Subject: A fly reel of our own

Hello,

We run a tackle shop and guide on upland rivers. We want a traditional-looking fly reel for our class 4 and 5 trout rods, and expect to sell 1,500 a year. Clients carry the rod all day. The reel gets rained on, dropped in fresh water and put away wet.

It should hold a class 4 line and 45 m of backing; allow 35 cm³. Please keep the frame under 85 mm across, the whole reel under 70 mm from its back to the end of the handle, and the empty weight under 180 g. One turn of the handle should bring in at least 150 mm of line from a full spool. Our backing is 0.5 mm thick and must not slip out between spool and frame.

A fish should take line from a full spool against 1 to 3 N, and winding in must be no harder. We want to hear it both ways, at least 18 clicks a turn. We must be able to set any reel for either winding hand without new parts. It should not shake in the hand when a fish runs.

It has to fit a regular AFFTA reel seat: foot 62 to 65 mm long and 12.5 to 13.7 mm wide, seat radius 9 to 9.6 mm, ends about 1 mm thick, tapering at 7 to 8 degrees. Our tippets break at 30 N. Nothing may bend at that, nor when someone puts 50 N on the handle, sideways or towards the reel.

Our colour is deep blue with bright metal, and it must not flake.

We are aiming at a works cost of £90. The maker is a small machine shop with one bench fitter, and there is £2,000 in all for special tooling.

Regards

**Design reasoning**

**What the river and the hand ask**

1. **Loads.** The knob turns at a radius of 29.7 mm, so 50 N on it gives 50 × 29.7 = 1,485 N·mm. Pushed towards the reel with the knob at its lowest, it tips the reel on its foot with 50 × (34.5 + 29.7) = 3,210 N·mm. The line adds 30 N at the spool.

2. **Line room and retrieve.** The spool is 62.8 mm across, with a 17.6 mm channel and a 14 mm arbor. Filled to a radius of 28 mm it holds π × (28² − 7²) × 17.6 = 40.6 cm³. A turn recovers 2π × 28 = 176 mm, so direct drive is enough and a geared reel would only add parts. A frame at the 85 mm limit could be narrower, but plates and flanges would grow by (85/76.2)² = 1.24 in area, against the weight limit. The frame is 76.2 mm across and 33 mm wide.

**Keeping the line in and the spool true**

3. **Spool between two plates.** A spool overhung from the back plate would be quicker to change. But the knob's middle is 47 mm from that plate, so 50 N would load a 2 mm floor with 2,350 N·mm. With a bush in each plate, a sideways push on the knob puts about 75 N on the front one and 25 N on the rear; a push towards the reel puts about 46 N on each.

4. **One-piece cage.** Two rings joined by screwed pillars would put pillar lengths and screw play between the bushes. A cage turned from thick 6061-T6 tube has its bore and both plate recesses on one axis. Casting would need a die beyond the £2,000, and cast alloys tend to spot when dyed. Four crossbars join the rings: three are 6 mm wide, and the one under the foot is 21.4 mm.

5. **The gap.** The bore is 63.4 mm, which leaves 0.3 mm round the spool. The plates float by up to 0.12 mm and the spindle by 0.025 mm, so the gap can open to about 0.45 mm on one side. That is still under the backing's 0.5 mm, before the tolerances of bore, spool and journals.

6. **End play.** An acetal washer at each end of the front bush takes the thrust. Spindle collar and crank seat are 7.65 mm apart; bush and washers fill 7.5 mm. The play is 0.15 mm, or 0.07 to 0.23 mm with ±0.02 mm on each of the four lengths.

**The sound and the brake**

7. **A click check instead of a disc brake.** A disc would need a one-way clutch to make winding lighter, and protection from water. One pawl on a toothed wheel gives resistance and sound together. The wheel has 22 symmetrical teeth, and the pawl yields both ways.

8. **Lighter winding from one spring.** The torsion spring lies across the pawl's flat base. Whichever way the pawl swings, a heel lifts the leg. One heel is nearer the coil, where the leg is stiffer; that side is for line running out. A second post stands ready for the other hand: the fitter takes off the rear plate and turns the spring over onto it.

9. **No adjuster.** The brief asks for one light range, so a fixed check saves parts and cost.

**Handle and balance**

10. **Crank.** It is 1.9 mm hard-rolled 301 strip on a 6 mm square. The inward push bends the arm near the hub to about 50 × 23.7 / (5.1 × 1.9²/6) = 390 MPa. Annealed strip would stay bent. The crank sits on the shoulder of the 9 mm journal. To keep it from tipping there, its M4 screw must hold about 1,485 / 4.5 = 330 N.

11. **Knob.** Acetal, spinning on a brass pin with a 4 mm riveted shank. Force across its middle gives 50 × 10.3 / 6.28 = 82 MPa in the shank. A stainless counterweight sits opposite. The pin is waisted and its washer cupped, so that the weight can stay small.

**Fitting the rod**

12. **Foot.** A separate 6061 piece: 62 × 13 mm, seat radius 9.525 mm, tongues tapering at 7.5° to 1 mm. Made in one with the cage, it would need a far larger blank. Two M2.5 screws hold it in a shallow slot. The tipping load pulls each with 3,210 / 6.5 / 2 = 247 N, or 73 MPa.

**Making 1,500 a year without dies**

- Cage, plates, spool: turned, milled, tumbled and anodised to 15 µm; plates and spool dyed blue. The dye sits in the layer and cannot flake as paint does. Fits are masked. Window corners are round for the cutter.
- Foot: milled from bar, polished, anodised; its tongue roots have a radius.
- Spindle, bushes, posts, knob pin and washer, counterweight, crank screw: turned. Each knurled press seat has a sliding pilot ahead of it, so that parts start square.
- Wheel and pawl: 420 stainless, machined and hardened; the wheel's bore is ground. Blanking dies would not pay.
- Crank: laser-cut, milled, drilled, polished.
- Spring: coiled from 1.1 mm stainless wire.
- Knob and thrust washers: turned acetal, with no mould to buy.
- Bought: M2 countersunk screws, M2.5 × 6 cap screws, E-clip, two 2 × 5 mm pins, two oblong rubber pads for the rims.

**Putting it together**

1. Screw the foot to the cage; stick on the pads.
2. Fit the rear plate with bush, riveted posts, stop pins, pawl, clip and spring. Grease the check.
3. Screw that plate to the cage.
4. Press spool, then wheel, on the spindle; add the inner thrust washer.
5. Enter the spool from the front, turning it until the pawl finds a gap.
6. Fit the front plate with its bush, and its four screws.
7. Add the outer thrust washer, then the crank with knob and counterweight, and the crank screw.

**Against the brief**

- Line room 35 cm³: met, 40.6 cm³.
- Frame under 85 mm: met, 76.2 mm, or 76.9 mm over the pads.
- Depth under 70 mm: met, 61.3 mm from rear cap to pin head.
- Weight under 180 g: met, 160 g.
- Retrieve 150 mm: met, 176 mm.
- Backing kept in: not yet shown. Fully off centre the gap is about 0.45 mm, which leaves only 0.05 mm for the tolerances of bore, spool and journals. These aren't in the model yet and must be set before release. A fine tippet can still enter.
- Resistance 1 to 3 N, winding no harder: to be tested. Estimates when greased are 2.0 to 2.3 N to start, 1.3 to 1.6 N running and 0.7 to 0.8 N winding in. Run dry, it would start at 3 to 4 N and miss, so the grease must be renewed.
- Clicks: 22 a turn, met; loudness to be tested.
- Either hand: met, with the spare post.
- Shake: to be tested. The weight nearly balances the knob, but the knob stands further forward, so a slight rocking remains.
- Reel seat: met as drawn, but the 62 mm length is on the lower limit. A foot that comes out short misses it, so the foot must be drawn longer, by at least its milling tolerance, and each gauged.
- 30 N line and 50 N handle: the crank holds, since even half-hard 301 yields at about 760 MPa, and so do the foot screws, since the softest A2 class yields at 210 MPa. The knob rivet is in doubt: a push at the knob's end gives 50 × 18.4 / 6.28 = 146 MPa, and soft C260 yields at about 100 MPa. The pin's temper must be specified to suit. The cage's top bar sees at most 3,210 / (16.4 × 2.8²/6) = 150 MPa, below 6061-T6's yield of 240 MPa. The foot's tongues, the side plates and the press seats' grip are to be tested at these loads.
- Colour: met by dyed anodising.
- Rain and wet storage: to be tested. Bare aluminium meets brass and steel at the masked fits; a soak test must also show how long the grease lasts.
- Works cost £90: not costed. The die-free parts, fixed check and stock screws serve it. The maker must price it, and time whether one fitter can assemble 1,500 a year.
- Tooling £2,000: not costed; no dies or moulds are needed, but fixtures and gauges have to be priced.

design.py (build123d, millimetres) builds the pieces and their assembly, and ends with product, the parts list, where each made piece names the folder of its shop programs. Its other words: bodies: what moves as one, the first standing still; joins: how the copies of a body hold; joints: a tree, each at 0 in the pose drawn; holds_by: the pair that keeps a setting, or hand, or load; flexible: thin and springy; stops: copies that meet at the end of a range; followers: pushed along until they touch; springs: their two ends; order: each copy with the way it comes from, and how far; show: about six seconds of the product at work; stands: false if it is held, hung or bolted down; mounted: what a wall, door or bench holds; set: formed after fitting; carries: the load of its use; yearly: how many are made in a year; spec: the ratings, loads, sizes and flows of such a product; tolerances: datums, sizes and fits that matter, by piece.

FILE: design.py
"""Classic S-crank fly reel with a two-way click check. Round pieces have their axis along z, the crank's side up."""
from math import asin, cos, degrees, radians, sin, sqrt, tan

from build123d import *


# Fits; play comes off the shaft
TIGHT, PILOT_PLAY, PLAY, SLIP, END_PLAY, PLATE_PLAY, LEAD_IN, EDGE = 0.03, 0.02, 0.05, 0.1, 0.15, 0.15, 0.3, 0.2
SPOOL_KNURL, WHEEL_KNURL, BUSH_KNURL = 5, 3.5, 2.5  # each press seat is a sliding pilot, then so much straight knurl
STACK_TOLERANCE = 0.02  # plus or minus, on each of the four lengths that make up the end play

# Cage
CAGE_D, CAGE_W, BORE_D, BAR_D = 76.2, 33, 63.4, 71.2
BEAD_R, BEAD_Z, BEAD_BLEND, LIP_R = 3.1, 14.3, 2.5, 0.8
RECESS_D, SEAT_Z = 72.4, 14
WINDOW_W, SIDE_BAR_W, TOP_BAR_W = 22, 6, 21.4
BOTTOM_BAR_W = 6
SIDE_CORNER_R, TOP_CORNER_R = 2.3, 2.5
FOOT_SEAT = 34.5
PAD_L, PAD_W, PAD_T, PAD_TAPER = 8, 3.5, 1.5, 15
PAD_SEAT, PAD_SEAT_W = 37.3, 4.763  # a flat on each bead's crest carries the whole pad

# Slotted countersunk screws, ISO 2009 M2
SCREW_D, SCREW_HEAD_D, SCREW_CONE_D, SCREW_SLOT = 2, 3.8, 4.4, 0.5
SCREW_CIRCLE, SCREW_HOLE, SCREW_RECESS_D = 67, 2.2, 4.7
SCREW_L, SHORT_SCREW_L, CAGE_THREAD_L = 5, 4, 5.2
SLOT_ANGLES = (65, 130, 110, 125)

# Foot: to the AFFTA standard for a regular fly reel seat
FOOT_L = 62
FOOT_W, FOOT_SEAT_R, FOOT_TIP_T, FOOT_TAPER = 13, 9.525, 1, 7.5
FOOT_H, FOOT_FLOOR, PEDESTAL_L, FOOT_ROOT_R, FOOT_CORNER_R = 9.9, 7.6, 18, 1.6, 2
FOOT_SCREW_D, FOOT_SCREW_L, FOOT_SCREW_HEAD, FOOT_SCREW_PITCH = 2.5, 6, 4.5, 11  # ISO 4762 M2.5x6
FOOT_HOLE, FOOT_CBORE, FOOT_GRIP = 2.7, 5, 3.2

# Side plates
PLATE_D, PLATE_T, PORT_D = RECESS_D - PLATE_PLAY, 2, 4.7
PLATE_RINGS = ((13.1, 12), (19.8, 18), (26.5, 24))  # radius, number of holes
BUSH_D, BOSS_D, FRONT_BOSS_H, REAR_BOSS_H = 12, 17, 1.7, 2
WALL_D, WALL_H, HOLLOW_D, PANEL_D, PANEL_H = 62.6, 2, 59.2, 62.2, 2  # the rear plate's wall and raised panel house the check
CHECK_SECTOR = (25, 155)  # the rear plate is perforated like the front one, except behind the check

# Bushes and thrust washers
COLLAR_D, COLLAR_T = 17.4, 1.3
FRONT_JOURNAL, REAR_JOURNAL, BUSH_PROUD = 9, 4, 0.1
CAP_D, CAP_T, CAP_DOME, CAP_BORE_L = 15, 0.9, 1, 4.4
WASHER_D, WASHER_T = 12, 1.2

# Spool
SPOOL_D, CHANNEL_W, SPOOL_EDGE_R = 62.8, 17.6, 2.5
SPOOL_RINGS = ((13.1, 12), (19.8, 18), (26.3, 26))
WEB_T, SPOOL_W, ARBOR_D, ARBOR_R, SPOOL_BORE = 1.6, 23, 14, 1, 8

# Spindle
DRIVE_AF, DRIVE_R, DRIVE_HOLE_R = 6, 1, 0.8  # the crank's square; the journal's shoulder round it is the crank's seat
SPINDLE_TAIL, SPINDLE_THREAD_L, CLAMP_GAP = -19.6, 9.5, 0.2

# Click check, greased with waterproof grease. The spring centres the pawl by its flat base, so the pawl yields both ways.
# Line runs off a full spool at about 1.4 N and winds in at 0.7 N. For the other hand, the spring is turned over onto the spare post.
TEETH, TOOTH_POINT, TOOTH_ROOT, CREST_R, ROOT_R = 22, 12.5, 9.7, 0.5, 0.85
WHEEL_BLANK_D, WHEEL_T, WHEEL_BORE, WHEEL_HUB_D = 24, 2.5, 7, 13
PAWL_AT, PAWL_T, PAWL_REACH, PAWL_TIP_R = (0, 18.7), 3, 7.5, 0.5
PAWL_BASE, HEEL_X, HEEL_R = 2.7, 5.5, 1  # heels this wide return the pawl even when it is dry
PAWL_HOLE, PAWL_LIFT = 3.2, 1  # a slot: reversed on a tooth's crest, the pawl lifts and cannot wedge
STOP_D, STOP_L, STOP_X, PAWL_SWING = 2, 5, 6, 35  # two pins, ISO 2338, keep the pawl from turning over
PIVOT_D, PIVOT_SEAT_D, PIVOT_END, POST_SEAT_T, POST_RIVET_D, POST_RIVET_HEAD_D = 3, 7.5, 1, 0.4, 3, 4.4
CLIP_GROOVE, CLIP_D, CLIP_T, CLIP_GAP = 2.3, 6, 0.6, 1.94  # E-clip, DIN 6799
POST_AT, POST_D, POST_SEAT_D, POST_HEAD_D, POST_HEAD_T = (-18, 15.5), 7.5, 10.5, 8.6, 1.2  # the slack coil is wound on over the head
WIRE_D, COIL_D, COIL_PITCH, COIL_ANGLE, SPRING_PRELOAD = 1.1, 9, 1.15, 565, 13  # angles in degrees; the load winds the coil up
LEG_TIP, KNEE_ANGLE, TOE_ANGLE, WIRE_BEND_R = 8.5, 55, 45, 3

# Crank
CRANK_R, CRANK_T, HUB_R, END_R, CRANK_ANGLE = 29.7, 1.9, 5.7, 5.5, 42.5
ARM_INNER = (53, 40, 36)  # where the edge leaves its circle in degrees, its radius, its sweep
ARM_OUTER = (-73, 34, -49)
ARM_NECK_R, ARM_ROOT_R, CRANK_BEVEL = 2.5, 0.8, 0.3
CRANK_SCREW_D, CRANK_SCREW_L, RIVET_D, RIVET_HEAD_D = 4, 7, 4, 6
HEAD_D, HEAD_T, HEAD_DOME, SLOT_W, SLOT_DEPTH, SLOT_ANGLE = 9.6, 0.8, 1.8, 1.2, 1.5, -5
RELIEF_D, RELIEF_L = 3.1, 1.5
WEIGHT_D, WEIGHT_L, WEIGHT_EDGE_R = 10.5, 5.2, 0.7
WEIGHT_THREAD_L = 4

# Knob
KNOB_L, KNOB_BASE_D, KNOB_WAIST_D, KNOB_WAIST_Z, KNOB_TOP_D, KNOB_EDGE_R = 16.2, 9.2, 8.5, 4, 9.4, 1.1
KNOB_WASHER_D, KNOB_WASHER_T, PIN_HEAD_D, PIN_HEAD_T, PIN_DOME = 9.7, 2, 6.6, 0.6, 0.6
KNOB_BORE, KNOB_RECESS, KNOB_PLAY, KNOB_END_PLAY = 5.5, 0.9, 0.1, 0.35  # acetal grows when warm and wet
# The washer is cupped and the pin is waisted between its two lands, so that the counterweight balances them
CUP_D, CUP_FLOOR, PIN_FOOT_L, PIN_LAND_L = 8, 0.7, 2.8, 1.5
PIN_WAIST_D, PIN_NECK_D, PIN_RAMP, PIN_ROOT_R = 4, 2.6, 1.4, 0.25

# Stack along the axis, from the cage's middle
FACE_Z = SEAT_Z + PLATE_T
WEB_Z = CHANNEL_W / 2 + WEB_T
FRONT_BUSH_L = PLATE_T + FRONT_BOSS_H + BUSH_PROUD
REAR_BUSH_L = PLATE_T + REAR_BOSS_H
THRUST_Z = FACE_Z - FRONT_BUSH_L - WASHER_T
CRANK_Z = FACE_Z + COLLAR_T + END_PLAY + WASHER_T
SPINDLE_NOSE = CRANK_Z + CRANK_T - CLAMP_GAP
PIN_Z = CRANK_Z + CRANK_T + CUP_FLOOR
PIN_L = KNOB_WASHER_T - CUP_FLOOR + KNOB_L - KNOB_RECESS + KNOB_END_PLAY
FLOOR_Z = -SEAT_Z - PANEL_H
WHEEL_Z = FLOOR_Z + POST_SEAT_T + (PAWL_T - WHEEL_T) / 2
WHEEL_L = -WEB_Z - WHEEL_Z
COIL_RISE = COIL_PITCH * COIL_ANGLE / 360
CLIP_Z = POST_SEAT_T + PAWL_T + SLIP
POST_HEAD_Z = round(POST_SEAT_T + COIL_RISE + WIRE_D + SLIP, 1)
SPRING_Z = POST_SEAT_T + WIRE_D / 2
AXIS_H = PAD_SEAT + PAD_T

# Each stop pin stands under the heel that comes down
_heel = Vector(PAWL_AT) + Vector(HEEL_X, PAWL_BASE - HEEL_R).rotate(Axis.Z, -PAWL_SWING)
STOP_Y = _heel.Y - sqrt((HEEL_R + STOP_D / 2) ** 2 - (STOP_X - _heel.X) ** 2)
STOPS = [(s * STOP_X, STOP_Y) for s in (-1, 1)]
SPRING_POSTS = [(s * POST_AT[0], POST_AT[1]) for s in (1, -1)]

# The spring's one leg lies on the pawl's base and bends down to the coil; the other ends in a round toe on the wall
LEG_Y = PAWL_AT[1] + PAWL_BASE + WIRE_D / 2
SHANK_WAY = Vector(-1, 0).rotate(Axis.Z, KNEE_ANGLE)
WALL_WAY = SHANK_WAY.rotate(Axis.Z, -COIL_ANGLE)
COIL_START, COIL_END = (Vector(POST_AT) + way.rotate(Axis.Z, 90) * COIL_D / 2 for way in (SHANK_WAY, WALL_WAY))
SHANK_L = (LEG_Y - WIRE_BEND_R * (1 - cos(radians(KNEE_ANGLE))) - COIL_START.Y) / sin(radians(KNEE_ANGLE))
PAWL_LEG = LEG_TIP - (COIL_START - SHANK_WAY * SHANK_L).X - WIRE_BEND_R * sin(radians(KNEE_ANGLE))
_toe = COIL_END + WALL_WAY.rotate(Axis.Z, -90) * WIRE_BEND_R
WALL_LEG = sqrt(_toe.dot(WALL_WAY) ** 2 - _toe.length**2 + ((HOLLOW_D - WIRE_D) / 2 - WIRE_BEND_R) ** 2) - _toe.dot(WALL_WAY)

UP, DOWN = (Align.CENTER, Align.CENTER, Align.MIN), (Align.CENTER, Align.CENTER, Align.MAX)


def rims(shape, d, *levels):
    """The circular edges of diameter d at those heights."""
    round_edges = shape.edges().filter_by(GeomType.CIRCLE)
    return [e for e in round_edges if abs(2 * e.radius - d) < 1e-3 and any(abs(e.arc_center.Z - z) < 1e-3 for z in levels)]


def ports(rings, solid=(0, 0)):
    """Centres of the perforations, but for those in the solid sector."""
    spots = [(r, 360 * k / n) for r, n in rings for k in range(n)]
    return [(r * cos(radians(a)), r * sin(radians(a))) for r, a in spots if not solid[0] < a < solid[1]]


def domed_head(d, t, dome):
    with BuildPart() as head:
        with BuildSketch(Plane.XZ):
            with BuildLine():
                Polyline((0, t + dome), (0, 0), (d / 2, 0), (d / 2, t))
                TangentArc((0, t + dome), (d / 2, t), tangent=(1, 0))
            make_face()
        revolve(axis=Axis.Z)
    return head.part


def riveted(blank, end_z, d, head_d):
    """A pin whose tail is spread into a countersink."""
    with BuildPart() as pin:
        add(blank)
        with Locations((0, 0, end_z)):
            Cone(head_d / 2, d / 2, (head_d - d) / 2, align=UP)
    return pin.part


def cage_blank():
    with BuildPart() as blank:
        with BuildSketch(Plane.XZ) as wall:
            Rectangle(BAR_D, CAGE_W)
            with Locations((CAGE_D / 2 - BEAD_R, 0)), GridLocations(0, 2 * BEAD_Z, 1, 2):
                Circle(BEAD_R)
            with Locations((BORE_D / 2, -CAGE_W / 2)):
                Rectangle(CAGE_D, CAGE_W, align=(Align.MIN, Align.MIN), mode=Mode.INTERSECT)
            with GridLocations(0, 2 * SEAT_Z + CAGE_W, 1, 2):
                Rectangle(RECESS_D, CAGE_W, mode=Mode.SUBTRACT)
            fillet(wall.vertices().group_by(Axis.X)[1], BEAD_BLEND)
            fillet(wall.vertices().group_by(Axis.X)[-1], LIP_R)
        revolve(axis=Axis.Z)
    return blank.part


def windows(bar_w, way):
    """The two windows beside the top (way 1) or bottom (way -1) bar."""
    with BuildPart() as pair:
        with BuildSketch(Plane.XZ):
            with GridLocations(bar_w + BORE_D, 0, 2, 1):
                RectangleRounded(BORE_D, WINDOW_W, TOP_CORNER_R)
        extrude(amount=CAGE_D, both=True)
        with BuildSketch(Plane.YZ):
            with Locations((way * (SIDE_BAR_W + BORE_D) / 2, 0)):
                RectangleRounded(BORE_D, WINDOW_W, SIDE_CORNER_R)
        extrude(amount=CAGE_D, both=True, mode=Mode.INTERSECT)
    return pair.part


def make_cage():
    with BuildPart() as cage:
        add(cage_blank())
        add([windows(TOP_BAR_W, 1), windows(BOTTOM_BAR_W, -1)], mode=Mode.SUBTRACT)
        with Locations(Location((0, FOOT_SEAT, 0), (-90, 0, 0))):
            Box(TOP_BAR_W, FOOT_W + SLIP, FOOT_H, align=UP, mode=Mode.SUBTRACT)
            with GridLocations(FOOT_SCREW_PITCH, 0, 2, 1):
                Hole(FOOT_SCREW_D / 2, FOOT_SCREW_L)
        with BuildSketch(Plane.XZ.offset(PAD_SEAT)), GridLocations(0, 2 * BEAD_Z, 1, 2):
            SlotCenterToCenter(PAD_L - PAD_W, PAD_SEAT_W)
        extrude(amount=PAD_T, mode=Mode.SUBTRACT)
        with Locations(Pos(Z=SEAT_Z), Location((0, 0, -SEAT_Z), (180, 0, 0))), PolarLocations(SCREW_CIRCLE / 2, 4):
            Hole(SCREW_D / 2, CAGE_THREAD_L)
    return cage.part


def make_foot():
    rod = Plane.XZ.shift_origin((0, 0, FOOT_FLOOR + FOOT_SEAT_R))
    tip_r = FOOT_SEAT_R + FOOT_TIP_T
    root_r = tip_r + (FOOT_L - PEDESTAL_L) / 2 * tan(radians(FOOT_TAPER))
    with BuildPart() as foot:
        with BuildSketch():
            RectangleRounded(FOOT_L, FOOT_W, FOOT_CORNER_R)
        extrude(amount=FOOT_H)
        with BuildSketch(rod) as outline:
            Polygon((0, FOOT_SEAT_R), (FOOT_L / 2, FOOT_SEAT_R), (FOOT_L / 2, tip_r), (PEDESTAL_L / 2, root_r),
                    (PEDESTAL_L / 2, 2 * root_r), (0, 2 * root_r), align=None)
            fillet(outline.vertices().sort_by_distance((PEDESTAL_L / 2, root_r))[0], FOOT_ROOT_R)
            mirror(about=Plane.YZ)
        revolve(axis=Axis(rod.origin, rod.x_dir), mode=Mode.INTERSECT)
        with Locations((0, 0, FOOT_H)), GridLocations(FOOT_SCREW_PITCH, 0, 2, 1):
            CounterBoreHole(FOOT_HOLE / 2, FOOT_CBORE / 2, FOOT_H - FOOT_GRIP)
    return foot.part


def front_plate_blank():
    with BuildPart() as blank:
        Cylinder(PLATE_D / 2, PLATE_T, align=UP)
        Cylinder(BOSS_D / 2, FRONT_BOSS_H, align=DOWN)
        Hole(BUSH_D / 2)
        chamfer(rims(blank, PLATE_D, 0), LEAD_IN)
        chamfer(rims(blank, PLATE_D, PLATE_T) + rims(blank, BUSH_D, PLATE_T), EDGE)
    return blank.part


def make_front_plate():
    with BuildPart() as plate:
        add(front_plate_blank())
        with Locations(*ports(PLATE_RINGS)):
            Hole(PORT_D / 2)
        with Locations((0, 0, PLATE_T)), PolarLocations(SCREW_CIRCLE / 2, 4):
            CounterSinkHole(SCREW_HOLE / 2, SCREW_RECESS_D / 2, counter_sink_angle=90)
    return plate.part


def rear_plate_blank():
    with BuildPart() as blank:
        Cylinder(PLATE_D / 2, PLATE_T, align=DOWN)
        Cylinder(WALL_D / 2, WALL_H, align=UP)
        with Locations((0, 0, -PLATE_T)):
            Cone(PANEL_D / 2 - PANEL_H, PANEL_D / 2, PANEL_H, align=DOWN)
            Cylinder(BOSS_D / 2, PANEL_H + REAR_BOSS_H, align=DOWN)
        with Locations((0, 0, WALL_H)):
            CounterBoreHole(BUSH_D / 2, HOLLOW_D / 2, WALL_H + PANEL_H)
        chamfer(rims(blank, PLATE_D, 0), LEAD_IN)
        chamfer(rims(blank, PLATE_D, -PLATE_T) + rims(blank, BUSH_D, -PANEL_H - REAR_BUSH_L), EDGE)
    return blank.part


def make_rear_plate():
    with BuildPart() as plate:
        add(rear_plate_blank())
        with Locations(*ports(PLATE_RINGS, CHECK_SECTOR)):
            Hole(PORT_D / 2)
        with Locations(*STOPS):
            Hole(STOP_D / 2)
        with Locations(Location((0, 0, -PLATE_T), (180, 0, 0))), PolarLocations(SCREW_CIRCLE / 2, 4):
            CounterSinkHole(SCREW_HOLE / 2, SCREW_RECESS_D / 2, PLATE_T, 90)
        with Locations(*[Location((*at, -PLATE_T - PANEL_H), (180, 0, 0)) for at in (PAWL_AT, *SPRING_POSTS)]):
            CounterSinkHole(POST_RIVET_D / 2, POST_RIVET_HEAD_D / 2, PLATE_T, 90)
    return plate.part


def bush_seat(length):
    with BuildPart() as seat:
        Cylinder((BUSH_D - PILOT_PLAY) / 2, length, align=DOWN)
        Cylinder((BUSH_D + TIGHT) / 2, BUSH_KNURL, align=DOWN)
        chamfer(rims(seat, BUSH_D - PILOT_PLAY, -length), LEAD_IN)
    return seat.part


def make_front_bush():
    with BuildPart() as bush:
        Cylinder(COLLAR_D / 2, COLLAR_T, align=UP)
        add(bush_seat(FRONT_BUSH_L))
        Hole(FRONT_JOURNAL / 2)
        chamfer(rims(bush, COLLAR_D, COLLAR_T), LEAD_IN)
    return bush.part


def make_rear_bush():
    with BuildPart() as bush:
        add(domed_head(CAP_D, CAP_T, CAP_DOME))
        add(bush_seat(REAR_BUSH_L))
        with Locations((0, 0, -REAR_BUSH_L)):
            Cylinder(REAR_JOURNAL / 2, CAP_BORE_L, align=UP, mode=Mode.SUBTRACT)
    return bush.part


def spool_blank():
    with BuildPart() as blank:
        Cylinder(SPOOL_D / 2, SPOOL_W)
        with BuildSketch(Plane.XY.offset(-CHANNEL_W / 2)):
            Circle(SPOOL_D)
            Circle(ARBOR_D / 2, mode=Mode.SUBTRACT)
        extrude(amount=CHANNEL_W, mode=Mode.SUBTRACT)
        fillet(rims(blank, SPOOL_D, CHANNEL_W / 2, -CHANNEL_W / 2), SPOOL_EDGE_R)
        fillet(rims(blank, ARBOR_D, CHANNEL_W / 2, -CHANNEL_W / 2), ARBOR_R)
        with Locations(Pos(Z=WEB_Z), Location((0, 0, -WEB_Z), (180, 0, 0))):
            Cylinder(HOLLOW_D / 2, SPOOL_W, align=UP, mode=Mode.SUBTRACT)
        Hole(SPOOL_BORE / 2)
        chamfer(rims(blank, SPOOL_BORE, WEB_Z, -WEB_Z), LEAD_IN)
    return blank.part


def make_spool():
    with BuildPart() as spool:
        add(spool_blank())
        with Locations(*ports(SPOOL_RINGS)):
            Hole(PORT_D / 2)
    return spool.part


def spindle_blank():
    """The spool is pressed up to the collar, and the click wheel up to the spool."""
    journal, spool_seat = FRONT_JOURNAL - PLAY, LEAD_IN - WEB_Z
    steps = ((REAR_JOURNAL - PLAY, WHEEL_Z), (WHEEL_BORE - PILOT_PLAY, spool_seat - WHEEL_KNURL), (WHEEL_BORE + TIGHT, spool_seat),
             (SPOOL_BORE - PILOT_PLAY, WEB_Z - SPOOL_KNURL), (SPOOL_BORE + TIGHT, WEB_Z), (WASHER_D, THRUST_Z), (journal, SPINDLE_NOSE))
    with BuildPart() as blank:
        start = SPINDLE_TAIL
        for d, end in steps:
            with Locations((0, 0, start)):
                Cylinder(d / 2, end - start, align=UP)
            start = end
        chamfer(rims(blank, REAR_JOURNAL - PLAY, SPINDLE_TAIL), LEAD_IN)
        chamfer(rims(blank, WHEEL_BORE - PILOT_PLAY, WHEEL_Z) + rims(blank, SPOOL_BORE - PILOT_PLAY, spool_seat), EDGE)
        chamfer(rims(blank, journal, SPINDLE_NOSE), 3 * LEAD_IN)
    return blank.part


def make_spindle():
    with BuildPart() as spindle:
        add(spindle_blank())
        with BuildSketch(Plane.XY.offset(CRANK_Z)):
            Circle(WASHER_D / 2)
            RectangleRounded(DRIVE_AF - PLAY, DRIVE_AF - PLAY, DRIVE_R, mode=Mode.SUBTRACT)
        extrude(amount=CRANK_T, mode=Mode.SUBTRACT)
        with Locations((0, 0, SPINDLE_NOSE)):
            Hole(CRANK_SCREW_D / 2, SPINDLE_THREAD_L)
    return spindle.part


def ring(d, bore, t):
    with BuildPart() as washer:
        Cylinder(d / 2, t, align=UP)
        Hole(bore / 2)
    return washer.part


def make_thrust_washer():
    return ring(WASHER_D, FRONT_JOURNAL + SLIP, WASHER_T)


def click_wheel_blank():
    with BuildPart() as blank:
        Cylinder(WHEEL_BLANK_D / 2, WHEEL_T, align=UP)
        Cylinder(WHEEL_HUB_D / 2, WHEEL_L, align=UP)
        fillet(rims(blank, WHEEL_HUB_D, WHEEL_T), CREST_R)
        Hole(WHEEL_BORE / 2)
        chamfer(rims(blank, WHEEL_BORE, WHEEL_L), LEAD_IN)
    return blank.part


def make_click_wheel():
    with BuildPart() as wheel:
        add(click_wheel_blank())
        with BuildSketch() as outline:
            Polygon(*[Vector(TOOTH_POINT if k % 2 else TOOTH_ROOT, 0).rotate(Axis.Z, 180 * k / TEETH) for k in range(2 * TEETH)], align=None)
            fillet(outline.vertices().sort_by_distance((0, 0))[:TEETH], ROOT_R)
            fillet(outline.vertices().sort_by_distance((0, 0))[-TEETH:], CREST_R)
        extrude(amount=WHEEL_L, mode=Mode.INTERSECT)
    return wheel.part


def make_pawl():
    tip = Vector(0, PAWL_TIP_R - PAWL_REACH)
    heel = Vector(HEEL_X, PAWL_BASE - HEEL_R)
    flank = (heel - tip).normalized().rotate(Axis.Z, -90 - degrees(asin((HEEL_R - PAWL_TIP_R) / (heel - tip).length)))
    with BuildPart() as pawl:
        with BuildSketch():
            with BuildLine():
                side = Line(tip + flank * PAWL_TIP_R, heel + flank * HEEL_R)
                RadiusArc((0, -PAWL_REACH), side @ 0, -PAWL_TIP_R)
                RadiusArc(side @ 1, (HEEL_X, PAWL_BASE), -HEEL_R)
                Line((HEEL_X, PAWL_BASE), (0, PAWL_BASE))
                mirror(about=Plane.YZ)
            make_face()
            with Locations((0, -PAWL_LIFT / 2)):
                SlotCenterToCenter(PAWL_LIFT, PAWL_HOLE, rotation=90, mode=Mode.SUBTRACT)
        extrude(amount=PAWL_T)
    return pawl.part


def pawl_post_blank(tail):
    with BuildPart() as post:
        Cylinder(POST_RIVET_D / 2, PLATE_T + tail, align=DOWN)
        Cylinder(PIVOT_SEAT_D / 2, POST_SEAT_T, align=UP)
        Cylinder(PIVOT_D / 2, CLIP_Z + CLIP_T + PLAY + PIVOT_END, align=UP)
        with Locations((0, 0, CLIP_Z)):
            add(ring(CLIP_D, CLIP_GROOVE, CLIP_T + PLAY), mode=Mode.SUBTRACT)
    return post.part

def spring_post_blank(tail):
    with BuildPart() as post:
        Cylinder(POST_RIVET_D / 2, PLATE_T + tail, align=DOWN)
        Cylinder(POST_SEAT_D / 2, POST_SEAT_T, align=UP)
        Cylinder(POST_D / 2, POST_HEAD_Z, align=UP)
        with Locations((0, 0, POST_HEAD_Z)):
            Cylinder(POST_HEAD_D / 2, POST_HEAD_T, align=UP)
        chamfer(rims(post, POST_HEAD_D, POST_HEAD_Z + POST_HEAD_T), 2 * LEAD_IN)
    return post.part


def make_pawl_post():
    return riveted(pawl_post_blank(0), -PLATE_T, POST_RIVET_D, POST_RIVET_HEAD_D)


def make_spring_post():
    return riveted(spring_post_blank(0), -PLATE_T, POST_RIVET_D, POST_RIVET_HEAD_D)


def make_clip():
    with BuildPart() as clip:
        add(ring(CLIP_D, CLIP_GROOVE, CLIP_T))
        Box(CLIP_D, CLIP_GAP, CLIP_T, align=(Align.MIN, Align.CENTER, Align.MIN), mode=Mode.SUBTRACT)
    return clip.part


def make_stop_pin():
    with BuildPart() as pin:
        Cylinder(STOP_D / 2, STOP_L, align=UP)
        chamfer(rims(pin, STOP_D, 0, STOP_L), EDGE)
    return pin.part


def make_spring():
    start = Vector(LEG_TIP, LEG_Y)
    with BuildPart() as spring:
        with BuildLine() as path:
            leg = Line(start, start - (PAWL_LEG, 0))
            knee = JernArc(leg @ 1, leg % 1, WIRE_BEND_R, KNEE_ANGLE)
            Line(knee @ 1, COIL_START)
            coil = Spline(*[Vector(*POST_AT, COIL_RISE * k / 24) + (COIL_START - POST_AT).rotate(Axis.Z, -COIL_ANGLE * k / 24) for k in range(25)],
                          tangents=(SHANK_WAY, WALL_WAY), tangent_scalars=(1, 1))
            wall_leg = Line(coil @ 1, coil @ 1 + WALL_WAY * WALL_LEG)
            JernArc(wall_leg @ 1, WALL_WAY, WIRE_BEND_R, -TOE_ANGLE)
        with BuildSketch(Plane(start, z_dir=(1, 0, 0))):
            Circle(WIRE_D / 2)
        sweep(path=path.wire())
    return spring.part


def crank_arm():
    """One sweep of the S: its inner edge leaves the hub, its outer edge the round end."""
    hub_way, end_way = (Vector(1, 0).rotate(Axis.Z, edge[0]) for edge in (ARM_INNER, ARM_OUTER))
    with BuildSketch() as arm:
        with BuildLine():
            inner = JernArc(hub_way * HUB_R, hub_way.rotate(Axis.Z, -90), *ARM_INNER[1:])
            outer = JernArc(Vector(CRANK_R, 0) + end_way * END_R, end_way.rotate(Axis.Z, -90), *ARM_OUTER[1:])
            Polyline(inner @ 1, (CRANK_R, 0), outer @ 0)
            Polyline(outer @ 1, (0, 0), inner @ 0)
        make_face()
        with Locations((CRANK_R, 0)):
            Circle(END_R)
        fillet(arm.vertices().sort_by_distance((CRANK_R - END_R, -END_R / 2))[0], ARM_NECK_R)
    return arm.sketch


def make_crank():
    with BuildPart() as crank:
        with BuildSketch() as outline:
            Circle(HUB_R)
            with PolarLocations(0, 2):
                add(crank_arm())
            fillet([outline.vertices().sort_by_distance((s * HUB_R, -s * HUB_R / 2))[0] for s in (1, -1)], ARM_ROOT_R)
        extrude(amount=CRANK_T)
        chamfer(crank.edges().group_by(Axis.Z)[-1], CRANK_BEVEL)
        with BuildSketch():
            RectangleRounded(DRIVE_AF, DRIVE_AF, DRIVE_HOLE_R)
        extrude(amount=CRANK_T, mode=Mode.SUBTRACT)
        with Locations(Location((CRANK_R, 0, 0), (180, 0, 0))):
            CounterSinkHole(SCREW_HOLE / 2, SCREW_RECESS_D / 2, counter_sink_angle=90)
        with Locations(Location((-CRANK_R, 0, 0), (180, 0, 0))):
            CounterSinkHole((RIVET_D + SLIP) / 2, RIVET_HEAD_D / 2, counter_sink_angle=90)
    return crank.part


def crank_screw_blank():
    with BuildPart() as blank:
        Cylinder(RELIEF_D / 2, RELIEF_L, align=DOWN)
        with Locations((0, 0, -RELIEF_L)):
            Cylinder(CRANK_SCREW_D / 2, CRANK_SCREW_L - RELIEF_L, align=DOWN)
        chamfer(rims(blank, CRANK_SCREW_D, -CRANK_SCREW_L), LEAD_IN)
        add(domed_head(HEAD_D, HEAD_T, HEAD_DOME))
    return blank.part


def make_crank_screw():
    with BuildPart() as screw:
        add(crank_screw_blank())
        with Locations((0, 0, HEAD_T + HEAD_DOME)):
            Box(2 * HEAD_D, SLOT_W, SLOT_DEPTH, align=DOWN, mode=Mode.SUBTRACT)
    return screw.part


def make_counterweight():
    with BuildPart() as weight:
        Cylinder(WEIGHT_D / 2, WEIGHT_L, align=UP)
        fillet(rims(weight, WEIGHT_D, WEIGHT_L), WEIGHT_EDGE_R)
        chamfer(rims(weight, WEIGHT_D, 0), EDGE)
        Cylinder(SCREW_D / 2, WEIGHT_THREAD_L, align=UP, mode=Mode.SUBTRACT)
    return weight.part


def make_knob():
    with BuildPart() as knob:
        with BuildSketch(Plane.XZ) as outline:
            with BuildLine():
                flank = Line((KNOB_TOP_D / 2, KNOB_L), (KNOB_WAIST_D / 2, KNOB_WAIST_Z))
                TangentArc(flank @ 1, (KNOB_BASE_D / 2, 0), tangent=flank % 1)
                Polyline((KNOB_BASE_D / 2, 0), (0, 0), (0, KNOB_L), flank @ 0)
            make_face()
            fillet(outline.vertices().sort_by(Axis.X)[-1], KNOB_EDGE_R)
        revolve(axis=Axis.Z)
        with Locations((0, 0, KNOB_L)):
            CounterBoreHole(KNOB_BORE / 2, PIN_HEAD_D / 2 + KNOB_PLAY, KNOB_RECESS)
    return knob.part


def make_knob_washer():
    with BuildPart() as washer:
        Cylinder(KNOB_WASHER_D / 2, KNOB_WASHER_T, align=UP)
        with Locations((0, 0, KNOB_WASHER_T)):
            CounterBoreHole((RIVET_D + SLIP) / 2, CUP_D / 2, KNOB_WASHER_T - CUP_FLOOR)
        chamfer(rims(washer, KNOB_WASHER_D, KNOB_WASHER_T) + rims(washer, RIVET_D + SLIP, CUP_FLOOR), EDGE)
    return washer.part


def knob_pin_blank(tail):
    land, end = (KNOB_BORE - KNOB_PLAY) / 2, -CUP_FLOOR - CRANK_T - tail
    with BuildPart() as pin:
        with BuildSketch(Plane.XZ) as outline:
            Polygon((0, end), (RIVET_D / 2, end), (RIVET_D / 2, 0), (land, 0), (land, PIN_FOOT_L), (PIN_WAIST_D / 2, PIN_FOOT_L + PIN_RAMP),
                    (PIN_NECK_D / 2, PIN_L - PIN_LAND_L - PIN_RAMP), (land, PIN_L - PIN_LAND_L), (land, PIN_L), (0, PIN_L), align=None)
            fillet(outline.vertices().sort_by_distance((RIVET_D / 2, 0))[0], PIN_ROOT_R)
        revolve(axis=Axis.Z)
        with Locations((0, 0, PIN_L)):
            add(domed_head(PIN_HEAD_D, PIN_HEAD_T, PIN_DOME))
    return pin.part


def make_knob_pin():
    return riveted(knob_pin_blank(0), -CUP_FLOOR - CRANK_T, RIVET_D, RIVET_HEAD_D)


def make_screw(length):
    with BuildPart() as screw:
        Cone(0, SCREW_CONE_D / 2, SCREW_CONE_D / 2, align=DOWN)
        Cylinder(SCREW_HEAD_D / 2, length, align=DOWN, mode=Mode.INTERSECT)
        Cylinder(SCREW_D / 2, length, align=DOWN)
        Box(SCREW_CONE_D, SCREW_SLOT, SCREW_SLOT, align=DOWN, mode=Mode.SUBTRACT)
    return screw.part


def make_foot_screw():
    with BuildPart() as screw:
        Cylinder(FOOT_SCREW_HEAD / 2, FOOT_SCREW_D, align=UP)
        Cylinder(FOOT_SCREW_D / 2, FOOT_SCREW_L, align=DOWN)
        with BuildSketch(Plane.XY.offset(FOOT_SCREW_D)):
            RegularPolygon(1, 6, major_radius=False)
        extrude(amount=-FOOT_SCREW_D / 2, mode=Mode.SUBTRACT)
    return screw.part


def make_pad():
    with BuildPart() as pad:
        with BuildSketch():
            SlotOverall(PAD_L, PAD_W)
        extrude(amount=-PAD_T, taper=PAD_TAPER)
    return pad.part


REEL = Location((0, 0, AXIS_H), (90, 0, 0))
ROTOR = REEL * Rot(Z=CRANK_ANGLE)
CHECK = REEL * Pos(Z=FLOOR_Z)
KNOB = ROTOR * Pos(-CRANK_R, 0, PIN_Z)
FLIP = Rot(X=180)

if __name__ == "__main__":
    screw, foot_screw, spring_post, stop_pin = make_screw(SCREW_L), make_foot_screw(), make_spring_post(), make_stop_pin()
    washer, pad, sunk = make_thrust_washer(), make_pad(), (SCREW_RECESS_D - SCREW_CONE_D) / 2
    rim_screws = [Pos(at.position) * Pos(Z=FACE_Z - sunk) * Rot(Z=a) for at, a in zip(PolarLocations(SCREW_CIRCLE / 2, 4), SLOT_ANGLES)]
    assembly = Compound(children=[
        REEL * make_cage(),  # Cage-1
        Pos(Z=AXIS_H + FOOT_SEAT) * make_foot(),  # Foot-1
        *[Pos(s * FOOT_SCREW_PITCH / 2, 0, AXIS_H + FOOT_SEAT + FOOT_GRIP) * foot_screw for s in (-1, 1)],  # Foot screw, thread lock
        *[Pos(0, s * BEAD_Z, PAD_T) * pad for s in (-1, 1)],  # Rim pad
        REEL * Pos(Z=SEAT_Z) * make_front_plate(),  # Front plate-1
        REEL * Pos(Z=FACE_Z) * make_front_bush(),  # Front bush-1
        REEL * Pos(Z=-SEAT_Z) * make_rear_plate(),  # Rear plate-1
        CHECK * Pos(Z=-REAR_BUSH_L) * FLIP * make_rear_bush(),  # Rear bush-1
        *[REEL * side * at * screw for side in (Pos(), FLIP) for at in rim_screws],  # Screw, thread lock
        CHECK * Pos(*PAWL_AT) * make_pawl_post(),  # Pawl post-1
        *[CHECK * Pos(*at) * spring_post for at in SPRING_POSTS],  # Spring post
        *[CHECK * Pos(*at, -PLATE_T) * stop_pin for at in STOPS],  # Stop pin
        CHECK * Pos(*PAWL_AT, POST_SEAT_T) * make_pawl(),  # Pawl-1
        CHECK * Pos(*PAWL_AT, CLIP_Z) * Rot(Z=90) * make_clip(),  # Pawl clip-1
        CHECK * Pos(Z=SPRING_Z) * make_spring(),  # Pawl spring-1
        ROTOR * make_spindle(),  # Spindle-1
        ROTOR * make_spool(),  # Spool-1
        ROTOR * Pos(Z=WHEEL_Z) * make_click_wheel(),  # Click wheel-1
        *[ROTOR * Pos(Z=z) * washer for z in (THRUST_Z, CRANK_Z - WASHER_T)],  # Thrust washer
        ROTOR * Pos(Z=CRANK_Z) * make_crank(),  # Crank-1
        REEL * Pos(Z=CRANK_Z + CRANK_T) * Rot(Z=SLOT_ANGLE) * make_crank_screw(),  # Crank screw, thread lock-1
        ROTOR * Pos(CRANK_R, 0, CRANK_Z + CRANK_T) * make_counterweight(),  # Counterweight-1
        ROTOR * Pos(CRANK_R, 0, CRANK_Z + sunk) * FLIP * make_screw(SHORT_SCREW_L),  # Short screw, thread lock-1
        KNOB * Pos(Z=-CUP_FLOOR) * make_knob_washer(),  # Knob washer-1
        KNOB * make_knob_pin(),  # Knob pin-1
        KNOB * Pos(Z=KNOB_WASHER_T - CUP_FLOOR + KNOB_END_PLAY / 2) * make_knob(),  # Knob-1
    ])


def spot(place, *point):
    return list((place * Pos(*point)).position)


def thread(d, pitch, start, end, male=False):
    return {"male": male, "d": d, "pitch": pitch, "from": list(start), "to": list(end)}


def slotted_screw(length):
    return {"bought": f"slotted countersunk screw ISO 2009 M2x{length}, stainless A2", "material": "stainless steel 304", "finish": "stainless steel",
            "grams": 0.15, "threads": [thread(SCREW_D, 0.4, (0, 0, (SCREW_D - SCREW_CONE_D) / 2), (0, 0, -length), True)]}


def put(*copies, way, travel=25):
    return {"put": list(copies), "from": way, "travel": travel}


def close_length(datum_z, face_z, datum_r=WASHER_D / 2 - 1):
    return {"datums": [[datum_r, 0, datum_z]], "features": [{"at": [WASHER_D / 2 - 1, 0, face_z], "place": STACK_TOLERANCE}]}


def screws(*numbers):
    return [f"Screw, thread lock-{n}" for n in numbers]


ALLOY, STAINLESS, BRASS, BLUE = "aluminium 6061-T6", "stainless steel 303", "brass C360", "#0c46a8 anodised aluminium"
FRONT, REAR, ABOVE, BELOW = [0, -1, 0], [0, 1, 0], [0, 0, 1], [0, 0, -1]

product = {
    "name": "Classic S-crank fly fishing reel",
    "yearly": 1500,
    "pieces": {
        "Cage": {"folder": "cage", "material": ALLOY, "finish": "aluminium"},
        "Foot": {"folder": "foot", "material": ALLOY, "finish": "polished aluminium"},
        "Front plate": {"folder": "front_plate", "material": ALLOY, "finish": BLUE},
        "Rear plate": {"folder": "rear_plate", "material": ALLOY, "finish": BLUE},
        "Spool": {"folder": "spool", "material": ALLOY, "finish": BLUE},
        "Front bush": {"folder": "front_bush", "material": BRASS, "finish": "brass"},
        "Rear bush": {"folder": "rear_bush", "material": BRASS, "finish": "brass"},
        # The spindle's thread is given to the hole's floor; the tap stops 2.5 turns short of it, beyond the screw's tip
        "Spindle": {"folder": "spindle", "material": STAINLESS, "finish": "stainless steel",
                    "threads": [thread(CRANK_SCREW_D, 0.7, (0, 0, SPINDLE_NOSE), (0, 0, SPINDLE_NOSE - SPINDLE_THREAD_L))]},
        "Thrust washer": {"folder": "thrust_washer", "material": "acetal (POM)", "finish": "black plastic"},
        "Click wheel": {"folder": "click_wheel", "material": "stainless steel 420", "finish": "stainless steel"},
        "Pawl": {"folder": "pawl", "material": "stainless steel 420", "finish": "stainless steel"},
        "Pawl post": {"folder": "pawl_post", "material": "phosphor bronze", "finish": "bronze", "set": True},
        "Spring post": {"folder": "spring_post", "material": "phosphor bronze", "finish": "bronze", "set": True},
        "Pawl spring": {"folder": "pawl_spring", "material": "stainless spring steel 301", "finish": "stainless steel", "flexible": True},
        "Crank": {"folder": "crank", "material": "stainless spring steel 301", "finish": "polished stainless steel"},
        "Crank screw, thread lock": {"folder": "crank_screw", "material": STAINLESS, "finish": "polished stainless steel",
                                     "threads": [thread(CRANK_SCREW_D, 0.7, (0, 0, -RELIEF_L), (0, 0, -CRANK_SCREW_L), True)]},
        "Counterweight": {"folder": "counterweight", "material": STAINLESS, "finish": "stainless steel"},
        "Knob": {"folder": "knob", "material": "acetal (POM)", "finish": "black plastic"},
        "Knob washer": {"folder": "knob_washer", "material": BRASS, "finish": "brass"},
        "Knob pin": {"folder": "knob_pin", "material": "brass C260", "finish": "brass", "set": True},
        "Screw, thread lock": slotted_screw(SCREW_L),
        "Short screw, thread lock": slotted_screw(SHORT_SCREW_L),
        "Foot screw, thread lock": {"bought": "ISO4762 M2.5x6", "material": "stainless steel 304", "finish": "stainless steel"},
        "Pawl clip": {"bought": f"DIN6799 {CLIP_GROOVE}", "material": "stainless spring steel 301", "finish": "stainless steel", "flexible": True},
        "Stop pin": {"bought": f"ISO2338 {STOP_D}x{STOP_L}", "material": STAINLESS, "finish": "stainless steel"},
        "Rim pad": {"bought": f"self-adhesive rubber bumper, oblong, {PAD_L} x {PAD_W} x {PAD_T}", "material": "rubber EPDM", "finish": "#cfc8bc rubber",
                    "grams": 0.04},
    },
    "bodies": {
        "frame": ["Cage-1"],
        # The thrust washers float on the journal, shut in between collar, bush and crank
        "spool": ["Spindle-1", "Spool-1", "Click wheel-1", "Thrust washer-1", "Thrust washer-2", "Crank-1",
                  "Crank screw, thread lock-1", "Counterweight-1", "Short screw, thread lock-1", "Knob washer-1", "Knob pin-1"],
        "knob": ["Knob-1"],
        "pawl": ["Pawl-1"],
    },
    "joins": [
        # These four press seats are knurled, and drawn plain
        ["Front bush-1", "Front plate-1", "press"], ["Rear bush-1", "Rear plate-1", "press"], ["Spindle-1", "Spool-1", "press"],
        ["Click wheel-1", "Spindle-1", "press"],
        *[[f"Stop pin-{n}", "Rear plate-1", "press"] for n in (1, 2)],
        *[[post, "Rear plate-1", "stake"] for post in ("Pawl post-1", "Spring post-1", "Spring post-2")], ["Knob pin-1", "Crank-1", "stake"],
        ["Rim pad-1", "Cage-1", "glue"], ["Rim pad-2", "Cage-1", "glue"],  # self-adhesive
    ],
    "joints": [
        {"name": "wind", "type": "hinge", "on": "frame", "moves": "spool", "at": spot(REEL), "axis": FRONT, "holds_by": ["Pawl-1", "Click wheel-1"]},
        {"name": "knob", "type": "hinge", "on": "spool", "moves": "knob", "at": spot(KNOB), "axis": FRONT},
        # The teeth swing the pawl 22 degrees either way; its lift in the slot is no joint of its own
        {"name": "click", "type": "hinge", "on": "frame", "moves": "pawl", "at": spot(CHECK, *PAWL_AT, POST_SEAT_T + PAWL_T / 2), "axis": FRONT,
         "range": [-PAWL_SWING, PAWL_SWING]},
    ],
    "stops": [{"joint": "click", "at": PAWL_SWING, "between": ["Pawl-1", "Stop pin-1"]},
              {"joint": "click", "at": -PAWL_SWING, "between": ["Pawl-1", "Stop pin-2"]}],
    # The spring returns the pawl to the middle from both sides; this is the side for winding in
    "followers": [{"joint": "click", "between": ["Pawl-1", "Click wheel-1"], "toward": -1}],
    # The coil is captive on its post; one leg bears on the rear plate's wall, the other slides on the pawl's base
    "springs": [{"copy": "Pawl spring-1", "from": ["frame", spot(CHECK * Pos(Z=SPRING_Z + COIL_RISE), COIL_END + WALL_WAY * WALL_LEG)],
                 "to": ["pawl", spot(CHECK, LEG_TIP, LEG_Y, SPRING_Z)]}],
    "order": [
        {"put": ["Cage-1"]},
        put("Foot-1", way=ABOVE),
        put("Foot screw, thread lock-1", "Foot screw, thread lock-2", way=ABOVE),
        put("Rim pad-1", "Rim pad-2", way=BELOW),
        {"group": "check", "steps": [
            {"put": ["Rear plate-1"]}, put("Rear bush-1", way=REAR),
            put("Pawl post-1", "Spring post-1", "Spring post-2", way=FRONT), put("Stop pin-1", "Stop pin-2", way=FRONT),
            put("Pawl-1", way=FRONT), {"put": ["Pawl clip-1"], "path": [[0, 0, -6], [0, -10, 0]]}, put("Pawl spring-1", way=FRONT)]},
        put("@check", way=REAR),
        put(*screws(5, 6, 7, 8), way=REAR),
        {"group": "spool", "steps": [
            {"put": ["Spindle-1"]}, put("Spool-1", way=REAR, travel=40), put("Click wheel-1", way=REAR), put("Thrust washer-1", way=FRONT)]},
        put("@spool", way=FRONT, travel=45),  # turned until the pawl's tip finds a gap between two teeth
        {"group": "front", "steps": [{"put": ["Front plate-1"]}, put("Front bush-1", way=FRONT)]},
        put("@front", way=FRONT),
        put(*screws(1, 2, 3, 4), way=FRONT),
        put("Thrust washer-2", way=FRONT),
        {"group": "crank", "steps": [
            {"put": ["Crank-1"]}, put("Knob washer-1", way=FRONT), put("Knob-1", way=FRONT), put("Knob pin-1", way=FRONT, travel=30),
            put("Counterweight-1", way=FRONT), put("Short screw, thread lock-1", way=REAR)]},
        put("@crank", way=FRONT),
        put("Crank screw, thread lock-1", way=FRONT),
    ],
    "show": [{"move": {"wind": -720, "knob": 720}, "seconds": 6, "steady": True}],
    "stands": False,
    "mounted": ["Foot-1"],  # in the rod's reel seat
    "carries": [{"on": ["Spool-1"], "newtons": 30, "way": [1, 0, 0]}],  # the line's pull as the tippet breaks
    "tolerances": {
        "Spindle": close_length(CRANK_Z, THRUST_Z, (DRIVE_AF + FRONT_JOURNAL) / 4), "Front bush": close_length(COLLAR_T, -FRONT_BUSH_L),
        "Thrust washer": close_length(0, WASHER_T),
        "Cage": {"features": [{"at": [RECESS_D / 2, 0, s * (SEAT_Z + 1)], "size": "H8"} for s in (-1, 1)]},
        "Front plate": {"features": [{"at": [PLATE_D / 2, 0, PLATE_T / 2], "size": "h8"}]},
        "Rear plate": {"features": [{"at": [PLATE_D / 2, 0, -PLATE_T / 2], "size": "h8"}]},
    },
    "spec": {"size": [CAGE_D, None, None], "grams": 160, "use": "held, outdoor, wet",
             "loads": [{"on": "Knob-1", "newtons": 50, "way": BELOW}, {"on": "Knob-1", "newtons": 50, "way": REAR},  # finger and thumb
                       {"joint": "wind", "newton_metres": 1.5}]},
}
